Flying schools that train camera pilots, and crews that inspect roofs and bridges, need a sturdy first-person-view quadcopter with propellers of the ten-inch class. Students pick it up by the body, land it hard and swap packs between lessons. A school must be able to replace one damaged corner with hand tools. It carries a camera and nothing else; the pilot sets the view angle by hand before take-off.

Schools keep their own analogue 5.8 GHz goggles and their packs: six cells, 22.2 V, 110 Wh, 0.9 kg, 140 mm long, strapped on, with an XT60 plug. The camera is the common 19 mm module with M2 threads in its sides.

The buyer makes drone components. It casts, moulds, extrudes, stamps, turns, mills, routs, bends, welds, paints, anodises and assembles circuit boards, though its routers have no extraction for carbon dust. Motors, radios, connectors and fasteners come from catalogue suppliers.

| Need | Target or limit |
|---|---|
| Yearly volume | 50,000 |
| Factory cost without pack | 280 US dollars |
| Mass without pack | at most 1,200 g |
| Width over turning propellers | at most 650 mm |
| Gap between propeller paths | at least 10 mm |
| Lasting thrust | at least 2.5 times all-up weight |
| Hover on one pack | at least 12 minutes |
| Peak lift at one rotor | 49 N |
| Pack's load on the body in a climb | 45 N |
| Flat landing with pack | 1 m/s, body clear of the ground |
| Thumb on the body's side | 45 N |
| Branch against the antenna's tip | 3 N |
| Camera view | level to at least 35° up |
| Control and video range | 500 m in line of sight |
| Weather | dry, 0 to 40 °C |

**Design reasoning**

With about 1.07 kg of aircraft and 0.9 kg of pack, I have 2 kg in the air, or 4.9 N a rotor in a hover. Three cases size the frame: 49 N up at one motor, a 1 m/s landing, and a thumb on the side.

**Keeping four ten-inch discs off the body**

The propellers measure 258 mm. A square layout on a 420 mm motor diagonal puts the axes 297 mm apart, and the inner tips then pass within 1 mm of the 39.5 mm wide radio housing that I want at the tail. A square with enough side room needs a 448 mm diagonal and arms 14 mm longer. I keep 420 mm and set the arms at 41° to the cross axis instead. The axes stand 317 mm apart across and 276 mm along. The tips pass 29.5 mm from the keel, the width is 575 mm, and the front and rear discs clear each other by 420 × sin 41° − 258 = 17.5 mm. At 40° they would clear by 11.9 mm, too little for the dowels' errors: 0.15 mm at one dowel, 24.8 mm from the other, moves a motor about 1 mm, and four such errors, two an arm, can close the gap by about 3 mm.

**An arm that is stiff, light and replaceable**

A one-piece moulded frame would be cheap, but one broken corner scraps it, and glass-filled nylon at about 7 GPa bends ten times as far as aluminium of the same section. Carbon sheet would be lighter than metal, but our routers can't take its dust. So arms and plates are routed from aluminium 7075, with the weight taken out from below.

Each arm is 7 mm thick and about 14 mm wide. Five bays, 6 mm deep, leave a 1 mm skin on top. They remove about 5 × 24 × 8.1 × 6 mm, or 16 g an arm. They widen from 5.6 to 10.6 mm outward, as the moment falls, and the ribs between them zigzag against twist. At the first bay 49 N on 138 mm gives 6.8 N m; over a section of about 275 mm⁴ that is 93 MPa, before the corners' concentration, in metal that yields at 500. The tip rises by about 49 × 154³ / (3 × 71,000 × 270) = 3 mm. Downward pockets hold no rain, but they make the arm handed, two of each.

The roots lie between two 3 mm plates. A landing puts about 82 N on a foot; on a 170 mm lever, shared by plates 10 mm apart, that is 1.4 kN in each plate. Three M3 screws at 3.3 kN hold 2 kN by friction at 0.2. They only clamp, in loose holes. Two 4 mm dowels locate each arm, one in a reamed hole and one in a fork, so their spacing needn't be exact. The fork is roofed, so an arm can't seat upside down. The fork and the notch round the board screw's head open inward. With three screws out and the outer dowel punched down, the arm pulls free; at the front the deck and the side guard must come off first.

**Current, not torque, limits the climb**

I buy 900 rpm/V outrunners with direct drive; gearing would add parts and noise for nothing. A hover takes about 0.1 N m at 5,600 rpm, and 2.5 times the weight about 0.25 N m, against 0.4 N m lasting. Hover power, at an assumed 85% efficiency, is 4 × 0.1 × 586 / 0.85 = 276 W, or 12 A.

The XT60 socket is sold for 60 A, less than four motors can draw. Thrust goes with power to the two-thirds, so 60 A gives 4.9 × 5^(2/3) = 14 N a rotor. The flight controller reads the battery current and holds the sum to 60 A, and to 120 A for 3 s. A bigger connector would free the motors but wouldn't fit the schools' packs.

**A body for boards, hands and a pack**

The deck stands 35 mm above the bottom plate on bought standoffs. Between them, speed controller and flight controller sit on silicone grommets on the standard 30.5 mm square. The pack lies on three rubber pads ahead of its socket; 45 N on 1,600 mm² is 0.03 MPa. Deck screws are countersunk, so none stands up in its way, and the straps pass through a gap of at least 3 mm between deck and side guards.

The guards are glass-filled nylon, 1.8 mm thick and 2.5 mm beside the boards, where a thumb presses. Pegs in the middle plate back them there, 0.8 mm from the speed controller.

At the nose two cheeks tie the plates together and hold the camera between soft inserts. One M2 screw a side is pivot and clamp, and a second in a curved slot stops the tilt at 0 and 40°. A servo would cost money and mass for a setting made once a flight. The cost aim settles the cheeks: at 50,000 a year they are die-cast, and little more than seats and threads is machined.

The video transmitter stands in a vented tail housing with its mast antenna leaning back, away from the pack. The control dipole lies flat behind the tail, clear of the metal frame. The four screws through the housing's sole tighten on brass sleeves, so the nylon doesn't creep under them.

Mouldings get draft. The arm's lead covers are one extrusion sawn to length, and one side pad, turned over, serves both sides. Both also serve the cost.

**Wires, assembly and repair**

Each motor's three leads run through the cover on its arm and arch over the middle plate to the speed controller's edge. The flight controller's four sockets have three, four, five and eight ways, so no plug fits the wrong one.

Dowels go into the bottom plate, then the arms, the middle plate and the clamp screws. Motors and feet share four screws a corner. Radios, tail and boards follow, then nose, guards and deck. Firmware limits are loaded and tried before the propellers go on. To change a motor, the deck and that side's guard come off and three leads are unsoldered, which is slower than plugs but carries the current with less mass.

**Check against the brief**

- Volume: to be tested. The castings, mouldings and extrusion suit it, but seven pocketed arms and plates an aircraft make 350,000 routed pieces a year, and the router hours for them must be worked out.
- Cost: not costed. Catalogue motors and electronics, cast cheeks, sawn covers and the shared pad serve it, but the whole, with the dearer motors and the fuse, must be priced against the 280 dollars before release.
- Mass: about 1,070 g by estimate as drawn, which leaves 130 g for the stronger motors, their speed controller, the fuse and the taller feet that I call for below. Whether that is enough must be checked once they are chosen.
- Width: met, 575 mm of the 650 allowed.
- Propeller gap: met, 17.5 mm as drawn and about 14 mm at the dowels' worst errors, against 10 mm. Frames must be gauged, lest a larger error pass.
- Lasting thrust: about 2.9 times the weight, to be tested, as is the socket's heat at 60 A.
- Hover: 80% of 110 Wh at 276 W is 19 minutes, to be tested.
- 49 N at a rotor: the arm bears it, at 93 MPa nominal, but the lift itself is missed by my sum, and still to be tested. Ten times the hover's torque would be 1.0 N m, against the motor's peak of 0.85 N m, which lifts only 49 × 0.85 / 1.0 = 42 N. Motors and speed controller must be chosen to give 49 N on a sagging pack, with torque to spare over 1.0 N m at 5,600 × √10 = 17,700 rpm, which at 900 rpm/V already takes 19.7 of the 22.2 V; they will cost more, and their added mass eats into the landing's margin. That rotor draws about 1.0 × 1,850 / 0.85 / 22.2 = 98 A and the other three 9 A, close under the 120 A limit, so the current has to be tested too, as do the propellers at that speed.
- Pack load: met on the pads at 0.03 MPa; the deck is to be tested.
- Landing: to be tested, and my thinnest margin. At an estimated 54 N/mm the body sinks 6.1 mm while the rotors still carry the weight, and its screw heads hang 6.5 mm up; at the full 1,200 g it sinks √(2.1 / 54,000) m, or 6.2 mm. A harder landing touches, and so does one at 1,200 g with the rotors already stopped, as the weight then adds 0.4 mm. The feet must be made taller, by a height still to be worked out.
- Thumb: to be tested; I expect about half of the 0.8 mm at most.
- Antenna: 3 N on 174 mm puts 0.5 N m on the jack, to be tested.
- Camera: met, 0 to 40° where 35° is asked.
- Range: to be tested.
- Weather: the open frame suits dry air only; heat at 40 °C is to be tested.
- Battery, camera and goggles: met by the XT60 socket, the 19 mm mount and the 5.8 GHz transmitter.
- Corner repair: met, with soldering for the leads.

Two weak spots remain. There is no fuse, and the current limit lives in firmware, so a short or a firmware fault could start a fire. The red battery lead needs a fuse close to the socket that outlasts 120 A for 3 s, lest it open in flight, yet opens before a short, or motors that the firmware fails to hold back, can overheat socket and leads; its rating, room and heat have to be worked out and tested. The propellers are also balanced before they go on, since in a climb they may pass the arms' twisting resonance, which I put near 110 Hz. Heavier motors will lower it toward the hover's 5,600 / 60 = 93 Hz, so it must be measured with them on.

The model that follows doesn't yet have three changes I call for above, the stronger motors with their speed controller, the fuse and the taller feet, and each of them holds up its release.

design.py (build123d, millimetres) builds the pieces and their assembly, and ends with product, the parts list, where each made piece names the folder of its shop programs. Its other words: bodies: what moves as one, the first standing still; joins: how the copies of a body hold; joints: a tree, each at 0 in the pose drawn; holds_by: the pair that keeps a setting, or hand, or load; stops: copies that meet at the end of a range; cables: drawn only; order: each copy with the way it comes from, and how far; show: about six seconds of the product at work; in_place: wound, tied or threaded where it sits; carries: the load of its use; yearly: how many are made in a year; spec: the ratings, loads, sizes and flows of such a product; drives: what moves each axis; tools: tool points with their payload; balances: it walks, flies, swims or balances. Part 1 of 3:

FILE: design.py
"""Ten-inch camera quadcopter, unarmed, without its battery. The nose points to -y."""

import functools
import math

from build123d import *


WHEELBASE = 420
ARM_ANGLE = 41
REACH = WHEELBASE / 2
FOOT_H, ARM_T, BOTTOM_T, MIDDLE_T, TOP_T = 13, 7, 3, 3, 3
DECK_GAP = 35
Z_BOTTOM = FOOT_H - BOTTOM_T
Z_ARM = FOOT_H + ARM_T
Z_MIDDLE = Z_ARM + MIDDLE_T
Z_TOP = FOOT_H + DECK_GAP
Z_DECK = Z_TOP + TOP_T
CORNER_R, INSIDE_R, WINDOW_R, BEVEL = 1.5, 2.5, 1.3, 0.6
M3_CLEAR, M3_TAP, M25_CLEAR, M2_CLEAR = 3.2, 2.5, 2.7, 2.2
SINK_D = 6.8  # ISO 10642 M3
PRESS_NUT_HOLE = 4.2
PRESS_NUT_D, PRESS_NUT_SHANK = 6.3, 0.9  # self-clinching nut M3

CHEEK_SCREWS = [(18.3, -116.5), (18.3, -107)]
CHEEK_FOOT_SCREW = (18.3, -121)
FRONT_POST, MIDDLE_POST, TAIL_POST = (18.3, -70.5), (13.5, 34), (10, 98)
ARM_SCREW_R = 48
ROOT_SCREW = (20, 26)  # each arm's third screw, under the deck
STACK = 30.5  # the standard square of board screws
DRIVER_D = 5  # a screwdriver reaches the stack screws through the bottom plate
TOE_SCREW, DIPOLE_SCREW = (7, 84), (5, 114.5)

TOP_HALF = [(9.5, -114), (13, -122), (23, -122), (23, -106), (17, -99), (17, -81.5), (23.5, -74.5), (23.5, -67.5), (17.5, -60),
            (17.5, 25), (19.5, 30), (19, 37.5), (16, 43), (14, 73), (16.5, 82), (15, 103), (6.5, 103), (3.5, 99)]
TOP_SLOT, TOP_SLOT_Y = (10, 4.5), -75
TOP_EYE = [(1.3, -102.5), (3.3, -102.5), (9.5, -88), (9.5, -80), (1.3, -90.5)]
TOP_HEX_HALF = [(0, 49.5), (5, 53), (5, 71), (0, 75)]
TOP_TIE_HOLE = (10.3, 75)
TOP_RECESS = [(1.7, -64), (14, -60), (14, -56.5), (7, -55), (4.7, -18), (7.5, 17.5), (14, 17), (14, 20), (1.7, 28)]
RECESS_DEPTH, RECESS_R = 0.4, 0.9
WING = [(29.5, 14), (46.5, 28.5), (46.5, 32), (37.3, 41.2)]
WING_ROOT_Y = 39.5
BOTTOM_NOSE = [(12.5, -119.5), (12.5, -125.5), (22, -125.5), (22, -108.5), (16, -94), (16, -83), (23, -79), (23, -WING_ROOT_Y)]
BOTTOM_TAIL = [(19, WING_ROOT_Y), (16, 48), (16, 78), (19, 88), (17, 112), (9, 119.5)]
BOTTOM_WINDOWS = [[(0, -112), (8, -106), (8, -90), (0, -84)], [(0, 48), (8, 54), (8, 70), (0, 76)]]
CENTRE_WINDOW = [(0, -16), (8, -6), (8, 6), (0, 16)]

ARM_W = 14
ARM_SHOULDER = [(17, -8.5), (53.5, -8.5), (56, -ARM_W / 2)]
ARM_LOBE = [(197.5, ARM_W / 2), (201, 11.5), (205.5, 11.5), (REACH, 9.3)]  # round an inner motor screw, to the waist between two screws
ARM_HORN = [(214.5, -11.5), (219, -11.5), (221.5, -7.5), (224.5, -0.5), (232.5, 3), (235, 8), (216, 12.5)]
ARM_HEEL = [(37.3, 41.2), (0.4, WING_ROOT_Y), (0.4, 24)]  # in the frame's axes; left and right roots stand 0.8 apart
ARM_R, NECK_R = 2, 6
NOTCH_W, NOTCH_R = 6.6, 1  # open round the stack screw's head, so that an arm pulls out past it
MOTOR_PCD, SHAFT_RELIEF_D = 19, 8  # four M3 on a 19 mm circle

# Pockets in the undersides take off most of what aluminium weighs over carbon. Rims, ribs and the seats of screws, nuts and dowels stay solid
SKIN, TOP_SKIN, POCKET_R = 1, 1.4, 2.5  # the deck's skin is thicker by its recesses
BAYS, BAY_SPAN, BAY_W, BAY_RIB = 5, (72, 200), (5.6, 10.6), 2.2  # an arm's bays widen as its moment falls, and their ribs zigzag against twist
ARM_POCKETS = [[(26.5, -6.5), (42, -6.5), (42, 2.5), (26.5, 2.5)], [(17.2, 16.3), (28.2, 15.5), (28.2, 21), (29.4, 24.4), (26.1, 27.2)]]  # in root and heel
# Each plate's pockets: the right halves of those across the keel, and those on the right side
WAIST_POCKET = [(10, 7), (2.5, 17), (11, 17), (12.5, 25), (17, 21.5), (24.5, 21.5), (24.5, 29), (40, 25.5), (27.5, 15)]  # its rear half
BOTTOM_POCKETS = ([[(9, -37), (9, -26)], [(9, 26), (9, 39), (13, 42), (12.5, 46.5)], [(6, 88), (6, 102), (15.5, 102), (15, 110.5)]],
                  [WAIST_POCKET + [(x, -y) for x, y in reversed(WAIST_POCKET)], [(1.5, -40), (19, -40), (20, -66), (14, -66), (14, -89), (10, -89), (1.5, -82)],
                   [(2, -117.5), (14.3, -117.5), (19.5, -116), (19.5, -109), (12, -91), (10, -107)]])
KEEL_POCKET = [(10.5, 17), (15, 22), (15, 29), (9, 29), (9, 37.5)]
MIDDLE_POCKETS = ([KEEL_POCKET, [(x, -y) for x, y in KEEL_POCKET]], [[(10, -10.5), (20.3, -10.5), (20.3, -4.8), (27.5, -4.8), (27.5, 4.8), (20.3, 4.8), (20.3, 10.5), (10, 10.5)]])
TOP_POCKETS = ([[(9, 31), (9, 38.5), (14, 39), (12.2, 71), (7, 71), (7, 52), (0, 47)], [(13.5, -112), (13.5, -101), (15, -98), (15, -80), (4.8, -104.5)]],
               [[(1.2, -70.5), (13.5, -70.5), (15, -60), (15, 29), (1.2, 29)]])

# The arm clamp. Two dowels in the bottom plate locate each arm, one in a reamed hole and one in a fork, so that their distance needn't be exact
OUTER_DOWEL, INNER_DOWEL = (44, 8), (19.5, 12)  # in the arm's axes
DOWEL_D, OUTER_DOWEL_L, INNER_DOWEL_L = 4, 12, 8  # ISO 2338 m6, flush with the underside
DOWEL_SEAT, DOWEL_FIT, DOWEL_CLEAR = 3.98, 4.07, 4.6  # pressed in the bottom plate, sliding in the arm, and guiding the middle plate onto its screws
FORK_W, FORK_R, FORK_END, FORK_MOUTH, FORK_FLARE = 4.1, 1.8, 3, 2, (3, 1.5)  # its end and its mouth are measured from the dowel
FORK_DEPTH = 5.5  # the fork is roofed, so that no arm seats upside down
CLAMP_CLEAR, ARM_CLEAR, POST_CLEAR = 3.6, 4, 3.4  # the screws only clamp, and stand free in bottom plate, arm and middle plate
LEAD_IN, WASHER_D, WASHER_T = 0.4, 7, 0.5

POST_D, POST_THREAD, POST_CHAMFER, KNURL_L, KNURL_TEETH = 5.5, 9, 0.3, 12, 16  # catalogue standoffs M3
LIMITER_D, LIMITER_PRESS, LIMITER_FLANGE_D, LIMITER_FLANGE_T = 4.5, 0.05, 7, 0.5  # brass sleeves take the screws' clamp in the tail housing's sole

# ---- Rubber pads
PAD_T, PAD_R = 2, 1
SIDE_PAD = [(7.8, -39.5), (16, -44), (16, 15), (8.3, 15), (6, -20)]
REAR_PAD_HALF = [(0, 37), (12.5, 48.5), (12, 68), (5, 78.5), (0, 81.5)]
FOAM_PAD, FOAM_T = (11, 14), 1.5  # double-sided tape under receiver and capacitor

# ---- Foot and lead cover
FOOT_FLANGE, FOOT_FLANGE_T, FOOT_FLANGE_R = 21, 3.5, 3.7
FOOT_D, FOOT_BORE, FOOT_GROOVE_D, FOOT_DRAFT = 20, 7, 6.4, 2
SPACER_D, SPACER_L, SPACER_GRIP = 4.5, 3, 0.2  # the motor screws tighten on these and squeeze the soft flange by 0.5
COVER_FROM, COVER_L, COVER_W, COVER_H, COVER_WALL = 82, 66, 10, 4.8, 1  # a closed duct, taped on by its whole floor

# ---- Propeller. Blade rows: radius, leading and trailing edge across, their heights, thickness. The outer half has a pitch of 5 inches
HUB_D, HUB_H, HUB_DRAFT, HUB_EDGE_R = 16.5, 10, 0.6, 0.5
HUB_BORE, HUB_CHAMFER = 5.02, 0.3  # reamed, a push fit on the motor's 5 mm shaft
HUB_POCKET_D, HUB_POCKET_R, HUB_POCKET_DEPTH = 2.8, 5.3, 7.5
BLADES, ROOT_R = 3, 0.8
BLADE_ROWS = [(4, 4.6, -3, 6.6, 2.1, 5.6), (10, 6.4, -4.3, 7.9, 1.5, 4.2), (16.5, 8, -5.6, 8.7, 1.1, 3.4), (29, 10, -8.1, 9, 1.1, 2.9), (41.5, 11, -9, 9.1, 1.3, 2.5),
              (54, 11.3, -8.1, 9.1, 2.1, 2.2), (66.5, 11.1, -6.9, 9.1, 3.6, 1.9), (79, 10.4, -5.9, 9.1, 4.9, 1.7), (91.5, 9.3, -5.1, 9.1, 5.9, 1.5),
              (104, 7.7, -4.4, 9.1, 6.7, 1.3), (116.5, 5.2, -3.8, 9.1, 7.5, 1.1), (129, 0.8, -3, 9, 8.4, 0.9)]
AEROFOIL = [(0, 0), (0.02, 0.39), (0.08, 0.72), (0.2, 0.95), (0.35, 1), (0.55, 0.82), (0.8, 0.42), (1, 0)]  # share of chord, share of thickness
CAMBER = 0.03  # share of the blade's width
TRAILING_T = 0.4  # the trailing edge is rounded, and as thin as the mould fills
ROOT_TRAILING_T = {4: 1.2, 10: 1.2, 16.5: 0.6}  # by radius: it thickens into the root's fillet

# ---- Motor 3115, 12 slots and 14 poles; heights from the arm
BELL_D, BELL_BORE, BELL_FROM, BELL_TO, SEAT_H, SEAT_D = 37.3, 35.3, 6.5, 25, 29.5, 15
BELL_WINDOW = [(8.5, 0), (12.5, -4.8), (16.5, -5.8), (17.7, 0), (16.5, 5.8), (12.5, 4.8)]
BELL_SPOKES, CROWN_T, BELL_LAND, SPOKE_BEVEL = 6, 2, 0.9, 0.7
STATOR_D, STATOR_FROM, STATOR_H, STATOR_YOKE_D, TOOTH_W, SHOE_T, SLOT_MOUTH = 31, 8, 15, 17.5, 2.2, 1, 1.6
SLOTS, POLES, AIR_GAP, MAGNET_W = 12, 14, 0.2, 5.8
COIL_END, COIL_W = 1.8, (4.2, 6.6)
BASE_T, BASE_LEG_W, BASE_HUB_D, BASE_TUBE_D, BASE_H = 4.5, 7, 17, 14, 23
BEARING_D, BEARING_W, BEARING_RACE_D, BEARING_AT = 11, 5, 6.9, (3, 18)  # 685
SHAFT_D, SHAFT_TOP, SHAFT_THREAD = 5, 48.6, 11  # two full turns of thread stand out of the propeller nut
COLLAR_H = 1.5  # the shaft's shoulder, between the upper bearing and the bell
SLEEVE_FROM, SLEEVE_L, SLEEVE_W, SLEEVE_H = 180, 14, 9, 3.6
LEAD_D, LEAD_PITCH = 2.3, 2.4
NUT_FLANGE_D, NUT_FLANGE_T, NUT_AF, NUT_HEX_H, NUT_H = 11.8, 1.3, 8, 5, 7  # DIN 6926 M5
# name: side, end, angle of a blade, sense seen from above
ROTORS = {"front left": (-1, -1, 102, -1), "front right": (1, -1, 78, 1), "rear right": (1, 1, 42, -1), "rear left": (-1, 1, 138, 1)}

# ---- Nose: cheeks, inserts and camera. Outlines are (y, z)
CHEEK_X, CHEEK_T, LUG_X, CAST_DRAFT, SEAT_STOCK = 12.5, 3.2, 22.3, 3, 0.6
TOE_Y, TOE_Z = -125.9, 9
CHEEK_SIDE = [(-102, Z_TOP + SEAT_STOCK), (-122, Z_TOP + SEAT_STOCK), (-140, 22.5), (-134, TOE_Z), (TOE_Y + 0.9, TOE_Z), (TOE_Y + 0.9, FOOT_H - SEAT_STOCK),
              (-105, FOOT_H - SEAT_STOCK), (-105, 34), (-102, 40)]
CHEEK_WINDOW = [(-125.5, 21.5), (-135.5, 23), (-124.5, 38.5), (-121.5, 38.5)]
UPPER_LUG = ([(-102.4, 41.5), (-102.4, 48.3), (-121.6, 48.3), (-124.5, 43.5), (-123, 41.5)],
             [(-103, 43.3), (-103, 48.1), (-120.5, 48.1), (-121.5, 45), (-120.5, 43.3)])
LOWER_LUG = ([(-108, 12.7), (-108, 18.5), (-135, 18.5), (-133.5, 9.4), (-125.2, 9.4), (-125.2, 12.7)],
             [(-116, 12.9), (-116, 18), (-132, 18), (-132.8, 9.7), (-125.5, 9.7), (-125.5, 12.9)])
PIVOT_Y, PIVOT_Z, CAMERA_TILT, CAMERA_RANGE = -117.5, 25.5, 10, (0, 40)
LOCK_R = 5  # from the pivot to the second screw, which runs in a slot
KEY_SIZE, KEY_R, KEY_PLAY, KEY_WALL, KEY_LEAN = (10.5, 13), 3, 0.05, 1.2, sum(CAMERA_RANGE) / 2
INSERT_SIZE, INSERT_R = (14, 19), 4
WAVE_D, WAVE_H = 5, 0.5  # DIN 137 M2, under each pivot screw
CAMERA_W, CAMERA_DEPTH, LENS_D, LENS_L, GLASS_D = 19, 9, 14, 16.5, 10.5  # 19 mm micro camera, M2 at each side
CAMERA_BACK = (18, 18, 2)
CAMERA_SEAM, CAMERA_DIMPLE = -2, (7.3, 7.3)

# ---- Side guards. Rows: y, outer face above the crease and at the sill
GUARD_T, TAB_T, TAB_DRAFT, GUARD_PLAY, GUARD_X = 1.8, 2, 1, 0.2, 24.8
GRIP_T, GRIP_SPAN = 2.5, (-35, 40)  # the sheet is thicker beside the boards, where a hand takes it
GUARD_TOP, CREASE_Z, SILL_Z = Z_TOP - 0.1, 32, 15
GUARD_ROWS = [(-155, 24.2, 24.2), (-140, 24.4, 24.8), (-113, 24.4, 29), (-73, 24.4, 29), (-62, 24.5, 24.5), (-35, 25.4, 25.4), (-18, GUARD_X, GUARD_X), (18, GUARD_X, GUARD_X),
              (40, 23.5, 23.5), (45, 21.6, 21.6), (84, 19.3, 19.3), (103, 16.2, 16.2), (118, 16.2, 16.2)]
GUARD_SIDE = [(-142, 16), (-118, 44), (-112, GUARD_TOP), (41, GUARD_TOP), (42, 40), (100, 40), (100, 34), (46, Z_MIDDLE), (35, Z_MIDDLE),
              (35, 33), (31, 37.5), (22, 37.5), (18.5, 36), (16.5, 33), (16.5, Z_MIDDLE), (-16.5, Z_MIDDLE), (-16.5, 33), (-18.5, 36), (-22, 37.5), (-38, 37.5), (-44, 31),
              (-44, Z_MIDDLE), (-47, 20.5), (-56, FOOT_H + 0.1), (-77, FOOT_H + 0.1), (-81, 17), (-113, 17)]
GUARD_WINDOWS = [[(-120, 21.5), (-122, 32), (-113, 43.5), (-92, 43.5), (-84, 32), (-86, 21.5)],
                 [(-62, 24), (-62, 42), (-43, 42), (-49, 33), (-49, 26), (-52, 24)],
                 [(-6, 29), (-11, 34), (-11, 44), (11, 44), (11, 34), (6, 29)],
                 [(50, 27), (50, 36), (88, 36)]]
# The shelf under the deck joins the eyes for two standoffs by a narrow lip along the guard's upper edge
TOP_TAB = [(25, 40), (10, 38.7), (8.5, 34), (10, 29.5), (18, 27), (22, 19), (22, 0), (20.5, -16), (20.5, -55), (14, -66), (13.5, -74), (18.5, -80), (19.5, -96), (23.5, -100), (25, -100)]
FACET_W, FACET_DROP = 2.2, 1.2  # the shelf slopes where it leaves the lip, ahead of the middle standoff
SILL_TAB = [(29, -62), (16.5, -65.5), (16.5, -75.5), (29, -76)]
TAIL_TAB = [(17.5, 90), (6.5, 94), (5.3, 98), (6.5, 102.6), (15.5, 103.2)]
GUARD_EYES = [(FRONT_POST, 0), (MIDDLE_POST, 0.8), (TAIL_POST, 1.2)]  # standoff, float along the guard for shrinkage and damp
PEG_Y, PEG_W, PEG_L, PEG_LEAD, PEG_PLAY, PEG_FLOAT, PEG_CHAMFER = 12, 7, 2.5, 0.6, 0.1, 1, 0.3  # into the middle plate, beside the boards
TIE_TAB, TIE_HOLE, TIE_HOLE_D = [(20.6, 48), (29, 49.5), (29, 60), (24.7, 69.5), (19.5, 70)], (25.5, 54), 3  # on the right guard only
RAIL_TOP = 40
FLAP_TAB = [(27, -123), (22, -125), (16.7, -125.5), (16.7, -132), (22, -133), (27, -135)]  # ties the nose flap to the cheek's lower lug
FLAP_SCREW, FLAP_HOLE_D, FLAP_TOP = (19.3, -128.8), 3.4, 20.4

# ---- Tail: housing, transmitter, antennas. Its own axes: y up the mast, z out of the cover
TAIL_Y, TAIL_Z, TAIL_LEAN = 116.5, 60.3, 30
TAIL = Pos(0, TAIL_Y, TAIL_Z) * Rot(90 - TAIL_LEAN, 0, 0)
CASE, CASE_R, CASE_DEPTH, CASE_WALL, CASE_DRAFT, LID_T, LID_BEVEL = 39.5, 4.3, 20, 1.5, 1, 1.5, 0.6
RIM_GAP = 0.3  # under the cover, so that its bosses always clamp the board
FLOOR_R = 0.5  # inside corners of both mouldings
LEG_W, LEG_L, LEG_DEPTH, SOLE_T = (34, 30), 62, 15, 2.5
TOE_SIDE = [(79, FOOT_H), (79, FOOT_H + SOLE_T + 0.5), (101, 28), (101, FOOT_H)]  # the sole's toe and its gussets, in the frame's (y, z)
BOSS_D, PILOT_D, PILOT_DEPTH, LID_BOSS_D = 7, 2.4, 12, 5.6
VENT, VENTS, VENT_PITCH = (20, 2), 5, 4.5
HARNESS_NOTCH, COAX_SLOT = (7.3, 7), (3, 4.5)  # the notch passes the transmitter's five-way plug
HOOD, HOOD_Y, HOOD_H, HOOD_VENT, HOOD_VENT_Y = (16.5, 28.5), -2.75, 4, (9, 4), -12.5
PCB_T, VTX_SIZE, VTX_FACE = 1.6, 35.5, -3  # the transmitter's heat sink stands clear of the jack's tail
VTX_SOCKET = (14.5, 4)  # U.FL, on the board's back
SMA_D, SMA_PITCH, SMA_AF, SMA_HOLE = 6.35, 0.706, 8, 6.5  # SMA, 1/4-36
# A bulkhead jack is clamped in a step of the housing's top wall, behind the rim; only a pigtail joins it to the board
STEP_Y, STEP_Z, STEP_W, STEP_T, JACK_Z = 17.5, -7.6, 14, 2, -13.6
JACK_L, JACK_HEX_T, JACK_TAIL, JACK_NUT_T, JACK_WASHER, JACK_PLAY = 13, 2, (2.5, 6), 1.6, (10.2, 0.5), 0.1
JACK = Pos(0, STEP_Y, JACK_Z) * Rot(-90 - CASE_DRAFT, 0, 0)  # z up the mast, from the step's drafted face
SMA_END, SMA_NUT, SMA_COLLAR = JACK_L - STEP_T, (5.5, 14), 2
BOOT_D, BOOT_WAIST, BOOT_END, MAST_D, MAST_END = 5, 19.5, 29.5, 3.6, 173.5
LOBES, LOBE_WIRE = 4, 1.7
LOBE = [(0.8, 0, 165.9), (7, 0, 165.9), (14, 0, 165.9), (17.5, 9, 166.9), (19.3, 31, 169.9), (19.6, 46, 173.7), (18.4, 57, 177.3), (14.6, 69, 180.1),
        (11.8, 84, 180.3), (10, 90, 177.5), (7.3, 90, 174.1), (4, 90, 172.5), (0.8, 90, 172.2)]  # radius, angle, height
DIPOLE_SPAN, DIPOLE_W, DIPOLE_Y, STEM_W, STEM_FROM, STEM_R = 196, 12, 175, 18, 110, 26

SOCKET_Y, SOCKET_BODY, SOCKET_H, SOCKET_EARS, SOCKET_EAR_T, SOCKET_SCREW_X = 87, (15.8, 8.2), 15, 27, 3.5, 10.5  # XT60E-M
SOCKET_WELL, SOCKET_WELL_DEPTH, SOCKET_PLAY, PIN_X, PIN_D, PIN_L, PIN_SINK = (13.8, 6.4), 8, 0.4, 3.6, 3.5, 17.5, 0.1
SOCKET_KEY, SOCKET_CHAMFER, PIN_SLIT = 2, 0.3, (0.5, 5)
Z_EARS = Z_TOP - SOCKET_EAR_T
# The socket's ears lie on a cradle that stands round the tail standoffs. It holds the socket for the deck and its screws, and is open in front for the leads
CRADLE_HALF = [(8.5, 81.3), (10.8, 83.6), (10.8, 90.3), (7, 92.7)]
CRADLE_SPLIT, CRADLE_MOUTH, CRADLE_DRAFT, CRADLE_PLAY = 37.4, 11.6, 0.5, 0.2  # its legs end under the guards' tail tabs
CRADLE_LEG_D, CRADLE_W, CRADLE_WEB, CRADLE_WEB_T = 8.8, 24, (84, 94.5), 2  # the legs are cut open at the sides, to fit into the tail housing
PLUS_SIDE = -1  # an XT60 has plus at its square end (-x) and minus at its chamfered end (+x)
NUT_BODY_H = 1.5
GROMMET_D, GROMMET_NECK, GROMMET_SHORT, GROMMET_LONG = 6, 4, 2.5, 3.5  # the long ends meet between the boards
GROMMET_H = GROMMET_SHORT + PCB_T + GROMMET_LONG
Z_GROMMET = Z_MIDDLE + NUT_BODY_H
Z_ESC = Z_GROMMET + GROMMET_SHORT
Z_FC = Z_GROMMET + GROMMET_H + GROMMET_LONG
ESC_SIZE, FC_SIZE, BOARD_R = (43, 46), (37, 46), 2.5
PHASE_X, PHASE_YS, PHASE_PAD = 20.1, (16, 9.5, 3.2), (2.8, 3.6, 0.8)
POWER_PAD, POWER_PAD_AT = (9, 5, 0.1), (6, 20.5)
CAP_D, CAP_L, CAP_FROM, CAP_LEG_D, CAP_LEG_X = 10, 20, 26, 0.6, 2.5
RECEIVER, RECEIVER_AT = (11, 18, 1.2), (-7.5, -64)
COAX_D, TIE_AT, TIE_W, TIE_T, TIE_HEAD = 1.2, (-10.5, 62), 2.5, 1, (4, 4.5, 3.6)  # a cable tie holds the dipole's lead to the bottom plate
PLUG_DEPTH, PLUG_H, PLUG_INSET = 4.3, 2.9, 2.8  # JST SH, 1 mm pitch
# name: nets from pin 1 on, x on the flight controller, end. Pin 1 lies toward a plug's own -x. No two have the same number of ways, so no lead fits another's socket
FC_PLUGS = {"motors": ("VBAT GND M1 M2 M3 M4 CURRENT TELEMETRY", 0, -1), "camera": ("+5V GND CAMERA", 9.5, -1),
            "receiver": ("+5V GND RX TX", -10, -1), "video": ("+9V GND VIDEO GND CHANNEL", 0, 1)}
WIRE_COLOURS = {"VBAT": "red", "+5V": "red", "+9V": "red", "GND": "black", "CAMERA": "yellow", "VIDEO": "yellow", "TX": "green"}  # the others are white

UP = (Align.CENTER, Align.CENTER, Align.MIN)
DOWN = (Align.CENTER, Align.CENTER, Align.MAX)
FLIP = Rot(180, 0, 0)


def pair(*points):
    """Each point and its mirror image across the keel."""
    return [(side * x, y) for x, y in points for side in (1, -1)]


def four(*points):
    """Each point in all four quarters."""
    return [(x, end * y) for x, y in pair(*points) for end in (1, -1)]


def whole(half):
    """A symmetric outline from its right half."""
    return half + [(-x, y) for x, y in reversed(half) if x]


def turned(x, y, angle):
    c, s = math.cos(math.radians(angle)), math.sin(math.radians(angle))
    return x * c - y * s, x * s + y * c


def on_arm(point):
    """A point of the frame in the axes of the rear right arm."""
    return turned(*point, -ARM_ANGLE)


def outline(points, radius=0):
    """A polygon with round corners, facing up."""
    area = sum(a[0] * b[1] - b[0] * a[1] for a, b in zip(points, points[1:] + points[:1]))
    with BuildSketch(mode=Mode.PRIVATE) as sketch:
        Polygon(*(points if area > 0 else points[::-1]), align=None)
        if radius:
            fillet(sketch.vertices(), radius)
    return sketch.sketch


def routed(points):
    """A plate's outline: small radii outside, and the cutter's in its inside corners."""
    inside = [Vector(b) for a, b, c in zip(points[-1:] + points, points, points[1:] + points[:1]) if (Vector(b) - Vector(a)).cross(Vector(c) - Vector(b)).Z < 0]
    with BuildSketch(mode=Mode.PRIVATE) as sketch:
        add(outline(points))
        for corners, radius in ((inside, INSIDE_R), ([Vector(p) for p in points], CORNER_R)):
            fillet([v for v in sketch.vertices() if any((Vector(v) - p).length < 0.01 for p in corners)], radius)
    return sketch.sketch


def at(points, z, turn=Rot()):
    return [Pos(x, y, z) * turn for x, y in points]


def across(points):
    return [(-x, y) for x, y in points]


def keyed(size, key, radius=0):
    """The XT60's outline: square toward -x, chamfered toward +x."""
    x, y = (side / 2 for side in size)
    return outline([(-x, -y), (x - key, -y), (x, key - y), (x, y - key), (x - key, y), (-x, y)], radius)


ARM_SCREW = turned(ARM_SCREW_R, 0, ARM_ANGLE)
STACK_SCREW = (STACK / 2, STACK / 2)
SANDWICH_HOLES = four(ARM_SCREW, MIDDLE_POST, ROOT_SCREW)
POST_HOLES = pair(MIDDLE_POST)
ARM_NUTS = [p for p in SANDWICH_HOLES if p not in POST_HOLES]
DRIVER_HOLES = four(STACK_SCREW)
PRESS_NUTS = ARM_NUTS + DRIVER_HOLES
MOTOR_HOLES = [turned(MOTOR_PCD / 2, 0, 45 + 90 * k) for k in range(4)]
DECK_SCREWS = pair(*CHEEK_SCREWS, FRONT_POST, MIDDLE_POST, TAIL_POST)
SOCKET_SCREWS = pair((SOCKET_SCREW_X, SOCKET_Y))
SOLE_HOLES = pair(TAIL_POST, TOE_SCREW)
BOTTOM_HOLES = pair(CHEEK_FOOT_SCREW, FRONT_POST, DIPOLE_SCREW) + SOLE_HOLES
ROOT_HOLES = [on_arm(p) for p in (ARM_SCREW, MIDDLE_POST, ROOT_SCREW)]
OUTER_DOWELS, INNER_DOWELS = (four(turned(*p, ARM_ANGLE)) for p in (OUTER_DOWEL, INNER_DOWEL))
TIP_HOLES = [(REACH + x, y) for x, y in MOTOR_HOLES]
FRONT_WING = [(x, -y) for x, y in reversed(WING)]


# ---- Frame

def arm_outline():
    x, y = on_arm(STACK_SCREW)
    left, right = ARM_LOBE, [(u, -v) for u, v in ARM_LOBE]
    corners = ARM_SHOULDER + right + ARM_HORN + left[::-1] + [on_arm(p) for p in ARM_HEEL]
    necks = [Vector(p) for p in (ARM_SHOULDER[-1], right[0], right[-1], ARM_HORN[3], left[-1], left[0], on_arm(ARM_HEEL[0]))]
    with BuildSketch(mode=Mode.PRIVATE) as sketch:
        add(outline(corners))
        for points, radius in ((necks, NECK_R), ([Vector(p) for p in corners], ARM_R)):
            fillet([v for v in sketch.vertices() if any((Vector(v) - p).length < 0.01 for p in points)], radius)
        with Locations((x / 2, y)):
            SlotCenterToCenter(x, NOTCH_W, mode=Mode.SUBTRACT)
        fillet([v for v in sketch.vertices() if v.X < x - 1 and abs(v.Y - y) < NOTCH_W], NOTCH_R)
    return sketch.sketch


def arm_fork():
    """The inner dowel's slot, flared at its mouth and running out past the root."""
    (u, v), side, (run, flare) = INNER_DOWEL, FORK_W / 2, FORK_FLARE
    half = [(FORK_END, side), (-FORK_MOUTH, side), (-FORK_MOUTH - run, side + flare), (-FORK_MOUTH - 2 * run, side + flare)]
    return outline([(u + x, v + y) for x, y in half] + [(u + x, v - y) for x, y in reversed(half)], FORK_R)


def arm_pockets():
    """The bays of the beam, between ribs at 45 degrees, and the pockets in the root."""
    (start, end), (narrow, wide) = BAY_SPAN, BAY_W
    pitch = (end - start + BAY_RIB) / BAYS
    half_width = lambda u: (narrow + (wide - narrow) * (u - start) / (end - start)) / 2
    bays = []
    for k in range(BAYS):
        near, far = start + k * pitch, start + (k + 1) * pitch - BAY_RIB
        near_lean, far_lean = ((-1) ** rib * (0 < rib < BAYS) for rib in (k, k + 1))
        corners = [(u - side * lean * half_width(u), side) for u, lean, side in ((near, near_lean, -1), (far, far_lean, -1), (far, far_lean, 1), (near, near_lean, 1))]
        bays.append([(u, side * half_width(u)) for u, side in corners])
    return [outline(points, POCKET_R) for points in bays + ARM_POCKETS]


def frame_arm(hand):
    """hand 1 lies at the rear right and the front left."""
    with BuildPart() as arm:
        extrude(arm_outline(), ARM_T)
        extrude(arm_fork(), FORK_DEPTH, mode=Mode.SUBTRACT)
        for pocket in arm_pockets():
            extrude(pocket, ARM_T - SKIN, mode=Mode.SUBTRACT)
        for places, size, depth in ((ROOT_HOLES, ARM_CLEAR, ARM_T), ([OUTER_DOWEL], DOWEL_FIT, ARM_T), ([INNER_DOWEL], DOWEL_FIT, FORK_DEPTH)):
            with Locations(*at(places, 0, FLIP)):
                CounterSinkHole(size / 2, size / 2 + LEAD_IN, depth, counter_sink_angle=90)
        with Locations(*TIP_HOLES):
            Hole(M3_CLEAR / 2)
        with Locations((REACH, 0)):
            Hole(SHAFT_RELIEF_D / 2)
        if hand < 0:
            mirror(about=Plane.XZ, mode=Mode.REPLACE)
    return arm.part


def make_arm():
    return frame_arm(1)


def make_mirrored_arm():
    return frame_arm(-1)


def plate_pockets(on_keel, beside):
    return [outline(points, POCKET_R) for points in [*map(whole, on_keel), *beside, *map(across, beside)]]


def bottom_outline():
    return routed(whole(BOTTOM_NOSE + FRONT_WING + WING + BOTTOM_TAIL))


def bottom_windows():
    return [outline(whole(half), INSIDE_R) for half in BOTTOM_WINDOWS + [CENTRE_WINDOW]]


def make_bottom_plate():
    with BuildPart() as plate:
        extrude(bottom_outline(), BOTTOM_T)
        chamfer(plate.edges().group_by(Axis.Z)[-1], BEVEL)
        for window in bottom_windows():
            extrude(window, BOTTOM_T, mode=Mode.SUBTRACT)
        for pocket in plate_pockets(*BOTTOM_POCKETS):
            extrude(pocket, BOTTOM_T - SKIN, mode=Mode.SUBTRACT)
        with Locations(*at(SANDWICH_HOLES, 0, FLIP)):
            CounterSinkHole(CLAMP_CLEAR / 2, CLAMP_CLEAR / 2 + LEAD_IN, counter_sink_angle=90)
        with Locations(*at(OUTER_DOWELS + INNER_DOWELS, BOTTOM_T)):
            CounterSinkHole(DOWEL_SEAT / 2, DOWEL_SEAT / 2 + LEAD_IN, counter_sink_angle=90)
        with Locations(*BOTTOM_HOLES):
            Hole(M3_CLEAR / 2)
        with Locations(*DRIVER_HOLES):
            Hole(DRIVER_D / 2)
    return plate.part


def middle_outline():
    return routed(whole([(8, -WING_ROOT_Y)] + FRONT_WING + WING + [(8, WING_ROOT_Y)]))


def middle_windows():
    return [outline(whole(CENTRE_WINDOW), INSIDE_R)]


def peg_slots():
    width = GRIP_T + PEG_PLAY
    with BuildSketch(mode=Mode.PRIVATE) as slots:
        with Locations(*four((GUARD_X - GRIP_T / 2, PEG_Y))):
            SlotCenterToCenter(PEG_W + PEG_FLOAT, width, rotation=90)
    return slots.faces()


def make_middle_plate():
    with BuildPart() as plate:
        extrude(middle_outline(), MIDDLE_T)
        chamfer(plate.edges().group_by(Axis.Z)[-1], BEVEL)
        extrude(peg_slots(), MIDDLE_T, mode=Mode.SUBTRACT)
        chamfer([edge for wire in plate.faces().sort_by(Axis.Z)[-1].inner_wires() for edge in wire.edges()], PEG_CHAMFER)
        for window in middle_windows():
            extrude(window, MIDDLE_T, mode=Mode.SUBTRACT)
        for pocket in plate_pockets(*MIDDLE_POCKETS):
            extrude(pocket, MIDDLE_T - SKIN, mode=Mode.SUBTRACT)
        with Locations(*DRIVER_HOLES):
            Hole(PRESS_NUT_HOLE / 2)
        for places, size in ((ARM_NUTS, PRESS_NUT_HOLE), (POST_HOLES, POST_CLEAR), (OUTER_DOWELS, DOWEL_CLEAR)):  # the upper edges stay sharp, for the nuts to clinch
            with Locations(*at(places, 0, FLIP)):
                CounterSinkHole(size / 2, size / 2 + LEAD_IN, counter_sink_angle=90)
    return plate.part


def top_outline():
    return routed(whole(TOP_HALF))


def socket_window():
    return Pos(0, SOCKET_Y) * keyed([size + SOCKET_PLAY for size in SOCKET_BODY], SOCKET_KEY + 0.6, WINDOW_R)


def top_windows():
    with BuildSketch(mode=Mode.PRIVATE) as slot:
        with Locations((0, TOP_SLOT_Y)):
            SlotOverall(*TOP_SLOT)
    return [slot.sketch, outline(TOP_EYE, RECESS_R), outline(across(TOP_EYE), RECESS_R), outline(whole(TOP_HEX_HALF), WINDOW_R)]


def top_recesses():
    return [outline(points, RECESS_R) for points in (TOP_RECESS, across(TOP_RECESS))]


def make_top_plate():
    with BuildPart() as plate:
        extrude(top_outline(), TOP_T)
        chamfer(plate.edges().group_by(Axis.Z)[-1], BEVEL)
        extrude(socket_window(), TOP_T, mode=Mode.SUBTRACT)
        chamfer(plate.faces().sort_by(Axis.Z)[0].inner_wires()[0].edges(), BEVEL)  # leads the socket in
        for window in top_windows():
            extrude(window, TOP_T, mode=Mode.SUBTRACT)
        for recess in top_recesses():
            extrude(Pos(0, 0, TOP_T) * recess, -RECESS_DEPTH, mode=Mode.SUBTRACT)
        for pocket in plate_pockets(*TOP_POCKETS):
            extrude(pocket, TOP_T - TOP_SKIN, mode=Mode.SUBTRACT)
        with Locations(*[(x, y, TOP_T) for x, y in DECK_SCREWS]):
            CounterSinkHole(M3_CLEAR / 2, SINK_D / 2, counter_sink_angle=90)
        with Locations(*SOCKET_SCREWS):
            Hole(M25_CLEAR / 2)
        with Locations(*pair(TOP_TIE_HOLE)):
            Hole(M3_CLEAR / 2)
    return plate.part


def make_side_pad():
    with BuildPart() as pad:
        extrude(outline(SIDE_PAD, PAD_R), PAD_T)
    return pad.part


def make_rear_pad():
    with BuildPart() as pad:
        extrude(outline(whole(REAR_PAD_HALF), PAD_R), PAD_T)
        extrude(outline(whole(TOP_HEX_HALF), WINDOW_R), PAD_T, mode=Mode.SUBTRACT)
    return pad.part


def make_foam_pad():
    with BuildPart() as pad:
        with BuildSketch():
            RectangleRounded(*FOAM_PAD, PAD_R)
        extrude(amount=FOAM_T)
    return pad.part


def make_foot():
    boss_h = FOOT_H - FOOT_FLANGE_T
    lean = math.tan(math.radians(FOOT_DRAFT))
    with BuildPart() as foot:
        Cone(FOOT_D / 2 - lean * boss_h, FOOT_D / 2, boss_h, align=UP)
        with Locations(*MOTOR_HOLES):
            Cone(FOOT_GROOVE_D / 2 + lean * boss_h, FOOT_GROOVE_D / 2, boss_h, align=UP, mode=Mode.SUBTRACT)
        with BuildSketch(Plane.XY.offset(FOOT_H)):
            RectangleRounded(FOOT_FLANGE, FOOT_FLANGE, FOOT_FLANGE_R)
        extrude(amount=-FOOT_FLANGE_T, taper=FOOT_DRAFT)
        Cone(FOOT_BORE / 2, FOOT_BORE / 2 + lean * FOOT_H, FOOT_H, align=UP, mode=Mode.SUBTRACT)
        with Locations(*MOTOR_HOLES):
            Hole((SPACER_D - SPACER_GRIP) / 2)
    return foot.part


def cover_section():
    """The duct's outline and its room."""
    out, inside, roof, edge = COVER_W / 2, COVER_W / 2 - COVER_WALL, COVER_H - COVER_WALL, COVER_WALL / 2
    return whole([(out, 0), (out, COVER_H - edge), (out - edge, COVER_H)]), whole([(inside, COVER_WALL), (inside, roof)])


def make_lead_cover():
    outside, room = cover_section()
    with BuildPart() as cover:
        extrude(Plane.YZ * outline(outside), COVER_L)
        extrude(Plane.YZ * outline(room), COVER_L, mode=Mode.SUBTRACT)
    return cover.part


# ---- Propellers

def blade_section(row, hand):
    """One curve from the trailing edge round the nose and back, closed by an arc."""
    r, lead, trail, lead_z, trail_z, thickness = row
    edge = ROOT_TRAILING_T.get(r, TRAILING_T)
    stations = [(t, f, 1) for t, f in reversed(AEROFOIL)] + [(t, f, -1) for t, f in AEROFOIL[1:]]
    points = [(r, hand * (lead + (trail - lead) * t),
               lead_z + (trail_z - lead_z) * t + 4 * t * (1 - t) * CAMBER * (lead - trail) + way * (f * thickness + (1 - f) * t * edge) / 2) for t, f, way in stations]
    skin = Edge.make_spline(points, parameters=[1 - way * math.sqrt(t) for t, _, way in stations])
    return Wire([skin, Edge.make_tangent_arc(points[-1], skin % 1, points[0])])


@functools.cache
def propeller_blank(hand):
    """Without its bore. hand 1 lifts when it turns anticlockwise, seen from above."""
    lean = math.tan(math.radians(HUB_DRAFT))
    blade = Solid.make_loft([blade_section(row, 1) for row in BLADE_ROWS])
    with BuildPart() as prop:
        Cone(HUB_D / 2 - lean * HUB_H, HUB_D / 2, HUB_H, align=UP, rotation=(0, 0, 180))
        with PolarLocations(0, BLADES):
            add(blade)
        fillet([edge for wire in prop.faces().filter_by(GeomType.CONE)[0].inner_wires() for edge in wire.edges()], ROOT_R)
        fillet(prop.faces().filter_by(Plane.XY).sort_by(Axis.Z)[-1].edges(), HUB_EDGE_R)
        with PolarLocations(HUB_POCKET_R, 2 * BLADES, 30):
            Cone(HUB_POCKET_D / 2, HUB_POCKET_D / 2 - lean * HUB_POCKET_DEPTH, HUB_POCKET_DEPTH, align=UP, mode=Mode.SUBTRACT)
        if hand < 0:
            mirror(about=Plane.XZ, mode=Mode.REPLACE)
    return prop.part


def propeller(hand):
    with BuildPart() as prop:
        add(propeller_blank(hand))
        with Locations(Rot(180, 0, 0)):
            CounterSinkHole(HUB_BORE / 2, HUB_BORE / 2 + HUB_CHAMFER, HUB_H, counter_sink_angle=90)
    return prop.part


def make_anticlockwise_propeller():
    return propeller(1)


def make_clockwise_propeller():
    return propeller(-1)


# ---- Nose

@functools.cache
def cheek_casting():
    """The right cheek as cast, with stock on its two seats."""
    inner, outer = Plane.YZ.offset(CHEEK_X), Plane.YZ.offset(CHEEK_X + CHEEK_T)
    with BuildPart() as cheek:
        extrude(inner * outline(CHEEK_SIDE, 1), CHEEK_T, taper=CAST_DRAFT)
        for root, tip in (UPPER_LUG, LOWER_LUG):
            loft([outer * outline(root), Plane.YZ.offset(LUG_X) * outline(tip)], ruled=True)
        roots = [e for e in cheek.edges() if abs(e.center().X - CHEEK_X - CHEEK_T) < 0.01 and e.length > 15 and FOOT_H + 3 < e.center().Z < Z_TOP - 3 and abs((e % 0).Z) < 0.01]
        fillet(roots, 0.8)
        extrude(inner * outline(CHEEK_WINDOW, 1.5), CHEEK_T, taper=CAST_DRAFT, mode=Mode.SUBTRACT)
        with BuildSketch(inner):
            with Locations(Pos(PIVOT_Y, PIVOT_Z) * Rot(0, 0, -KEY_LEAN) * Pos(0, LOCK_R / 2)):
                RectangleRounded(*KEY_SIZE, KEY_R)
        extrude(amount=CHEEK_T, taper=CAST_DRAFT, mode=Mode.SUBTRACT)
    return cheek.part


def cheek(side):
    with BuildPart() as part:
        add(cheek_casting())
        split(bisect_by=Plane.XY.offset(Z_TOP), keep=Keep.BOTTOM)
        with Locations((0, TOE_Y, FOOT_H)):
            Box(60, 30, 5, align=(Align.CENTER, Align.MIN, Align.MAX), mode=Mode.SUBTRACT)
        with Locations(*[(x, y, Z_TOP) for x, y in CHEEK_SCREWS], (*CHEEK_FOOT_SCREW, FOOT_H + 8)):
            Cylinder(3 / 2, 8, align=DOWN, mode=Mode.SUBTRACT)
        with Locations((*FLAP_SCREW, FLAP_TOP)):
            Cylinder(3 / 2, FLAP_TOP - TOE_Z, align=DOWN, mode=Mode.SUBTRACT)
        if side < 0:
            mirror(about=Plane.YZ, mode=Mode.REPLACE)
    return part.part


def make_right_cheek():
    return cheek(1)


def make_left_cheek():
    return cheek(-1)


INSERT_T = CHEEK_X - CAMERA_W / 2


def make_camera_insert():
    """A friction pad for the camera's side, keyed into the cheek. The ends of its slot stop the tilt."""
    lean, end = math.tan(math.radians(CAST_DRAFT)), INSERT_T + CHEEK_T
    with BuildPart() as insert:
        for size, radius, y, steps, mode in ((INSERT_SIZE, INSERT_R, 0, [(0, lean * INSERT_T), (INSERT_T, 0)], Mode.ADD),
                                             (KEY_SIZE, KEY_R, LOCK_R / 2, [(INSERT_T, KEY_PLAY), (end, KEY_PLAY + lean * CHEEK_T)], Mode.ADD),
                                             (KEY_SIZE, KEY_R, LOCK_R / 2, [(INSERT_T, KEY_WALL + 0.1), (end, KEY_WALL)], Mode.SUBTRACT)):
            for z, inset in steps:
                with BuildSketch(Plane.XY.offset(z)):
                    with Locations((0, y)):
                        RectangleRounded(*(side - 2 * inset for side in size), radius - inset)
            loft(mode=mode)
        with BuildSketch():
            Circle(M2_CLEAR / 2)
            sweep_angle = CAMERA_RANGE[1] - CAMERA_RANGE[0]
            SlotArc(Edge.make_circle(LOCK_R, start_angle=90 - sweep_angle / 2, end_angle=90 + sweep_angle / 2), M2_CLEAR)
        extrude(amount=INSERT_T, mode=Mode.SUBTRACT)
    return insert.part

# ---- Side guards

def guard_sheet(inside, outside):
    """The faceted sheet of the right guard, between two offsets from its outer face."""
    sections = []
    for y, upper, sill in GUARD_ROWS:
        face = [(sill, 0), (sill, SILL_Z), (upper, CREASE_Z), (upper, Z_TOP + 15)]
        thicker = GRIP_T - GUARD_T if GRIP_SPAN[0] <= y <= GRIP_SPAN[1] else 0
        corners = [(x + outside, y, z) for x, z in face] + [(x + inside - thicker, y, z) for x, z in reversed(face)]
        sections.append(Wire.make_polygon(corners))
    return Solid.make_loft(sections, ruled=True)


def guard_tab(points, top, way=-1):
    """A shelf that thins away from the sheet, for draft."""
    xs = [x for x, _ in points]
    root, tip = (max(xs), min(xs))[::-way]
    thin = abs(tip - root) * math.tan(math.radians(TAB_DRAFT))
    with BuildPart(mode=Mode.PRIVATE) as tab:
        extrude(Pos(0, 0, top) * outline(points), -TAB_T)
        extrude(Plane.XZ * outline([(root, top), (tip, top - thin), (tip, top - TAB_T + thin), (root, top - TAB_T)]), 150, both=True, mode=Mode.INTERSECT)
    return tab.part


def guard_facet():
    """The wedge that is taken off the upper shelf's slanted edge; it ends in line with the edge before it, so that it draws."""
    before, start, end = (Vector(*p, GUARD_TOP) for p in TOP_TAB[3:6])
    along = (end - start).normalized()
    section = Plane(start - along * FACET_W, x_dir=Vector(0, 0, 1).cross(along), z_dir=along)
    with BuildPart(mode=Mode.PRIVATE) as wedge:
        extrude(section * outline([(FACET_W, 0), (-FACET_W, 0), (-FACET_W, -2 * FACET_DROP)]), 2 * (end - start).length)
        split(bisect_by=Plane.YZ.offset(end.X), keep=Keep.BOTTOM)
        split(bisect_by=Plane(start, z_dir=(start - before).cross(Vector(0, 0, 1))), keep=Keep.TOP)
    return wedge.part


def flap_tab():
    """Its underside lies on the lug's cast slope, which is its draft."""
    root_z, tip_z = (max(z for _, z in lug) for lug in LOWER_LUG)
    root_x = CHEEK_X + CHEEK_T
    far = 2 * LUG_X - root_x
    with BuildPart(mode=Mode.PRIVATE) as tab:
        extrude(Plane.XZ * outline([(root_x, root_z), (far, 2 * tip_z - root_z), (far, FLAP_TOP), (root_x, FLAP_TOP)]), 150)
        extrude(outline(FLAP_TAB), FLAP_TOP + 1, mode=Mode.INTERSECT)
    return tab.part


def guard_holes(tie_tab):
    """The eyes for the standoffs, and the tie's hole, seen from above."""
    with BuildSketch(mode=Mode.PRIVATE) as holes:
        for place, slack in GUARD_EYES:
            with Locations(place):
                if slack:
                    SlotCenterToCenter(slack, POST_D + GUARD_PLAY, rotation=90)
                else:
                    Circle((POST_D + GUARD_PLAY) / 2)
        if tie_tab:
            with Locations(TIE_HOLE):
                Circle(TIE_HOLE_D / 2)
    return holes.faces()


@functools.cache
def guard_blank(tie_tab):
    foot, tip = PEG_W / 2, PEG_W / 2 - PEG_LEAD
    with BuildPart() as guard:
        extrude(Plane.YZ * outline(GUARD_SIDE, 0.8), 40)
        for y in (PEG_Y, -PEG_Y):
            extrude(Plane.YZ * outline([(y + u, z) for u, z in whole([(foot, Z_MIDDLE), (tip, Z_MIDDLE - PEG_L)])]), 40)
        for window in GUARD_WINDOWS:
            extrude(Plane.YZ * outline(window, 1), 40, mode=Mode.SUBTRACT)
        add(guard_sheet(-GUARD_T, 0), mode=Mode.INTERSECT)
        for points, top in ((TOP_TAB, GUARD_TOP - 0.05), (SILL_TAB, FOOT_H + TAB_T + 0.15), (TAIL_TAB, RAIL_TOP - 0.05)):
            add(guard_tab(points, top) & guard_sheet(-30, -GUARD_T / 2))
        add(guard_facet(), mode=Mode.SUBTRACT)
        add(flap_tab() & guard_sheet(-30, -GUARD_T / 2))
        if tie_tab:
            add(guard_tab(TIE_TAB, RAIL_TOP - 0.05, 1))
        with BuildSketch():  # the two low tabs are forks, open inward
            for (x, y), width in ((FRONT_POST, POST_D + GUARD_PLAY), (FLAP_SCREW, FLAP_HOLE_D)):
                with Locations((x / 2, y)):
                    SlotCenterToCenter(x, width)
        extrude(amount=FLAP_TOP + 1, mode=Mode.SUBTRACT)
    return guard.part


def guard(side):
    with BuildPart() as part:
        add(guard_blank(side > 0))
        extrude([Pos(0, 0, CREASE_Z + 1) * hole for hole in guard_holes(side > 0)], Z_TOP - CREASE_Z, mode=Mode.SUBTRACT)
        if side < 0:
            mirror(about=Plane.YZ, mode=Mode.REPLACE)
    return part.part


def make_right_guard():
    return guard(1)


def make_left_guard():
    return guard(-1)


# ---- Tail

def level(z):
    """A level plane of the frame, in the tail's axes."""
    return Plane(TAIL.inverse() * Pos(0, 0, z))


def leg_outline(wall):
    top, low = (width / 2 - wall for width in LEG_W)
    return outline(whole([(low, -LEG_L), (top, -CASE / 2 + (0 if wall else CASE_R))]))


def jack_step(wall):
    """The recess for the jack's nut, open to the back; with wall, the block round it."""
    face = Plane.XY.offset(STEP_Z + wall)
    with BuildPart(mode=Mode.PRIVATE) as step:
        with BuildSketch(face):
            with Locations((0, CASE / 2)):
                Rectangle(STEP_W + 2 * wall, CASE / 2)
        extrude(amount=-CASE_DEPTH, taper=-CASE_DRAFT)
        split(bisect_by=Plane(JACK).offset(-STEP_T if wall else 0), keep=Keep.TOP)
    return step.part


def coax_slot():
    """An open slot through the sole: the housing is set down over the dipole's lead."""
    width, height = COAX_SLOT
    section = outline(whole([(width / 2 + 0.3, FOOT_H - 1), (width / 2 - 0.2, FOOT_H + height)]))
    with BuildPart(mode=Mode.PRIVATE) as slot:
        extrude(TAIL.inverse() * Pos(0, TAIL_Y, 0) * (Plane.XZ * section), TAIL_Y - TOE_SIDE[0][0] + 1)
    return slot.part


def housing_rooms():
    """The transmitter's tray, the hollow of leg and toe, and the notch for the harness."""
    rim = Plane.XY.offset(-LID_T)
    with BuildPart(mode=Mode.PRIVATE) as leg:
        extrude(rim * leg_outline(CASE_WALL), LID_T + CASE_WALL - LEG_DEPTH, taper=CASE_DRAFT)
        fillet(leg.edges().group_by(Axis.Z)[0], FLOOR_R)
        extrude(rim * leg_outline(CASE_WALL), LEG_DEPTH, taper=-CASE_DRAFT)
        split(bisect_by=level(FOOT_H + SOLE_T), keep=Keep.TOP)
    with BuildPart(mode=Mode.PRIVATE) as rooms:
        with BuildSketch(rim):
            RectangleRounded(CASE - 2 * CASE_WALL, CASE - 2 * CASE_WALL, CASE_R - CASE_WALL)
        extrude(amount=LID_T + CASE_WALL - CASE_DEPTH, taper=CASE_DRAFT)
        fillet(rooms.edges().group_by(Axis.Z)[0], FLOOR_R)
        add(jack_step(CASE_WALL), mode=Mode.SUBTRACT)
        add(leg.part)
        with BuildSketch(rim):
            with Locations((0, -CASE / 2)):
                Rectangle(HARNESS_NOTCH[0], 4 * CASE_WALL)
        extrude(amount=-HARNESS_NOTCH[1], taper=CASE_DRAFT)
    return rooms.part


def housing_moulding():
    rim, seat, floor = Plane.XY.offset(-LID_T), VTX_FACE - PCB_T, CASE_WALL - CASE_DEPTH
    with BuildPart() as housing:
        extrude(rim * leg_outline(0), LEG_DEPTH, taper=CASE_DRAFT)
        extrude(TAIL.inverse() * (Plane.YZ * outline(TOE_SIDE)), CASE, both=True, mode=Mode.INTERSECT)
        with BuildSketch(rim):
            RectangleRounded(CASE, CASE, CASE_R)
        extrude(amount=LID_T - CASE_DEPTH, taper=CASE_DRAFT)
        extrude(rim * leg_outline(0), LID_T - LEG_DEPTH, taper=CASE_DRAFT)
        split(bisect_by=level(FOOT_H), keep=Keep.TOP)
        for room in (housing_rooms(), jack_step(0), coax_slot()):
            add(room, mode=Mode.SUBTRACT)
        with BuildSketch(Plane.XY.offset(floor)):  # two ribs hold the jack's hexagon against the nuts' torque
            with Locations(*pair((SMA_AF / 2 + JACK_PLAY + CASE_WALL / 2 - 0.05, STEP_Y - STEP_T - JACK_HEX_T / 4))):
                Rectangle(CASE_WALL, 1.5 * JACK_HEX_T)
        extrude(amount=SMA_AF, taper=CASE_DRAFT / 2)
        with Locations(*[(x, y, seat) for x, y in four(STACK_SCREW)]):
            Cone(BOSS_D / 2 + 0.2, BOSS_D / 2, CASE_DEPTH + seat - CASE_WALL / 2, align=DOWN)
            Cone(PILOT_D / 2 - 0.06, PILOT_D / 2 + 0.06, PILOT_DEPTH, align=DOWN, mode=Mode.SUBTRACT)
        with BuildSketch(Plane.XY.offset(-CASE_DEPTH)):
            with GridLocations(0, VENT_PITCH, 1, VENTS):
                SlotOverall(*VENT)
        extrude(amount=CASE_WALL, mode=Mode.SUBTRACT)
    return housing.part


def make_tail_housing():
    with BuildPart() as housing:
        add(housing_moulding())
        with Locations(level(FOOT_H)):
            with Locations(*SOLE_HOLES):
                Cylinder(LIMITER_D / 2, SOLE_T, align=UP, mode=Mode.SUBTRACT)
        with Locations(JACK):
            Cylinder(SMA_HOLE / 2, STEP_T, align=DOWN, mode=Mode.SUBTRACT)
    return housing.part


def hood_room():
    with BuildPart(mode=Mode.PRIVATE) as room:
        with BuildSketch(Plane.XY.offset(-LID_T)):
            with Locations((0, HOOD_Y)):
                RectangleRounded(*(size - 2 * LID_T for size in HOOD), 0.8)
        extrude(amount=HOOD_H, taper=CASE_DRAFT)
        fillet(room.edges().group_by(Axis.Z)[-1], FLOOR_R)
    return room.part


def make_transmitter_cover():
    with BuildPart() as cover:
        with BuildSketch(Plane.XY.offset(-LID_T)):
            RectangleRounded(CASE, CASE, CASE_R)
        extrude(amount=LID_T, taper=CAST_DRAFT)
        chamfer(cover.edges().group_by(Axis.Z)[-1], LID_BEVEL)
        with BuildSketch():
            with Locations((0, HOOD_Y)):
                RectangleRounded(*HOOD, 1)
        extrude(amount=HOOD_H, taper=CASE_DRAFT)
        chamfer(cover.edges().group_by(Axis.Z)[-1], 0.5)
        fillet(cover.faces().filter_by(Plane.XY).sort_by(Axis.Z)[1].inner_wires()[0].edges(), FLOOR_R)
        add(hood_room(), mode=Mode.SUBTRACT)
        with BuildSketch(Plane.XY.offset(HOOD_H)):
            with Locations((0, HOOD_VENT_Y)):
                RectangleRounded(*HOOD_VENT, 0.6)
        extrude(amount=-LID_T, mode=Mode.SUBTRACT)
        with Locations(*[(x, y, -LID_T) for x, y in four(STACK_SCREW)]):
            Cone(LID_BOSS_D / 2 - 0.1, LID_BOSS_D / 2, RIM_GAP - LID_T - VTX_FACE, align=DOWN)
            Hole(M3_CLEAR / 2)
    return cover.part


def make_socket_cradle():
    """A collar on two legs; both taper away from the plane in which they meet."""
    parting, collar_h, leg_h = Pos(0, 0, CRADLE_SPLIT), Z_EARS - CRADLE_SPLIT, CRADLE_SPLIT - Z_LIMITER
    lean, eye, (front, back) = math.tan(math.radians(CRADLE_DRAFT)), (POST_D + CRADLE_PLAY) / 2, CRADLE_WEB
    with BuildPart() as cradle:
        with BuildSketch(parting):
            with Locations(*pair((CRADLE_HALF[1][0] - CRADLE_WEB_T / 2, (front + back) / 2))):
                Rectangle(CRADLE_WEB_T, back - front)
        extrude(amount=-leg_h, taper=CRADLE_DRAFT)
        extrude(Plane.YZ * outline([(front, CRADLE_SPLIT), (front, Z_LIMITER), (back, Z_LIMITER)]), CRADLE_W, both=True, mode=Mode.SUBTRACT)
        with Locations(*at(pair(TAIL_POST), CRADLE_SPLIT)):
            Cone(CRADLE_LEG_D / 2 - lean * leg_h, CRADLE_LEG_D / 2, leg_h, align=DOWN)
            Cone(eye + lean * leg_h, eye, leg_h, align=DOWN, mode=Mode.SUBTRACT)
        fillet([edge for edge in cradle.edges().filter_by(GeomType.BSPLINE) if edge.length > leg_h / 2], FLOOR_R)
        extrude(Plane.XZ * outline(whole([(CRADLE_W / 2 - lean * leg_h, Z_LIMITER), (CRADLE_W / 2, CRADLE_SPLIT)])), TAIL_Y, both=True, mode=Mode.INTERSECT)
        extrude(parting * outline(whole(CRADLE_HALF), CORNER_R), collar_h, taper=CRADLE_DRAFT)
        extrude(parting * socket_window(), collar_h, taper=-CRADLE_DRAFT, mode=Mode.SUBTRACT)
        chamfer(cradle.faces().sort_by(Axis.Z)[-1].inner_wires()[0].edges(), LEAD_IN)
        extrude(Plane.XZ * outline(whole([(CRADLE_MOUTH / 2, CRADLE_SPLIT), (CRADLE_MOUTH / 2 + lean * collar_h, Z_EARS)])), -SOCKET_Y, mode=Mode.SUBTRACT)
    return cradle.part


def make_flight_controller():
    with BuildPart() as board:
        with BuildSketch():
            RectangleRounded(*FC_SIZE, BOARD_R)
            with Locations(*four(STACK_SCREW)):
                Circle(GROMMET_NECK / 2, mode=Mode.SUBTRACT)
        extrude(amount=PCB_T)
    return board.part


# ---- Bought: the motor

def make_motor_base():
    with BuildPart() as base:
        with BuildSketch():
            Circle(BASE_HUB_D / 2)
            for angle in (45, -45):
                SlotCenterToCenter(MOTOR_PCD, BASE_LEG_W, rotation=angle)
        extrude(amount=BASE_T)
        Box(REACH - SLEEVE_FROM - SLEEVE_L, SLEEVE_W - 2, 0.6, align=(Align.MAX, Align.CENTER, Align.MIN))
        Cylinder(BASE_TUBE_D / 2 + 1, STATOR_FROM, align=UP)
        Cylinder(BASE_TUBE_D / 2, BASE_H, align=UP)
        Hole(BEARING_D / 2 - 1)
        Cylinder(BEARING_D / 2, BEARING_AT[0] + BEARING_W, align=UP, mode=Mode.SUBTRACT)
        with Locations((0, 0, BEARING_AT[1])):
            Cylinder(BEARING_D / 2, BEARING_W, align=UP, mode=Mode.SUBTRACT)
        with Locations(*MOTOR_HOLES):
            Hole(3 / 2)
    return base.part


def make_motor_stator():
    with BuildPart() as stator:
        with BuildSketch():
            Circle(STATOR_D / 2)
            Circle(STATOR_D / 2 - SHOE_T, mode=Mode.SUBTRACT)
            with PolarLocations(STATOR_D / 2, SLOTS, 180 / SLOTS):
                Rectangle(4 * SHOE_T, SLOT_MOUTH, mode=Mode.SUBTRACT)
            with PolarLocations(0, SLOTS):
                Rectangle(STATOR_D / 2 - SHOE_T / 2, TOOTH_W, align=(Align.MIN, Align.CENTER))
            Circle(STATOR_YOKE_D / 2)
            Circle(BASE_TUBE_D / 2, mode=Mode.SUBTRACT)
        extrude(amount=STATOR_H)
    return stator.part


def make_motor_winding():
    """Twelve coils and the ring of their links."""
    inner, outer = STATOR_YOKE_D / 2 + 0.1, STATOR_D / 2 - SHOE_T - 0.5
    with BuildPart(mode=Mode.PRIVATE) as coil:
        for r, width in zip((inner, outer), COIL_W):
            with BuildSketch(Plane.YZ.offset(r)):
                RectangleRounded(width, STATOR_H + 2 * COIL_END, COIL_END)
        loft()
        Box(STATOR_D, TOOTH_W, STATOR_H, mode=Mode.SUBTRACT)
    with BuildPart() as winding:
        with PolarLocations(0, SLOTS):
            add(coil.part)
        with BuildSketch(Plane.XY.offset(-STATOR_H / 2 - 0.4)):
            Circle(inner + 2)
            Circle(inner + 1, mode=Mode.SUBTRACT)
        extrude(amount=-0.8)
    return winding.part
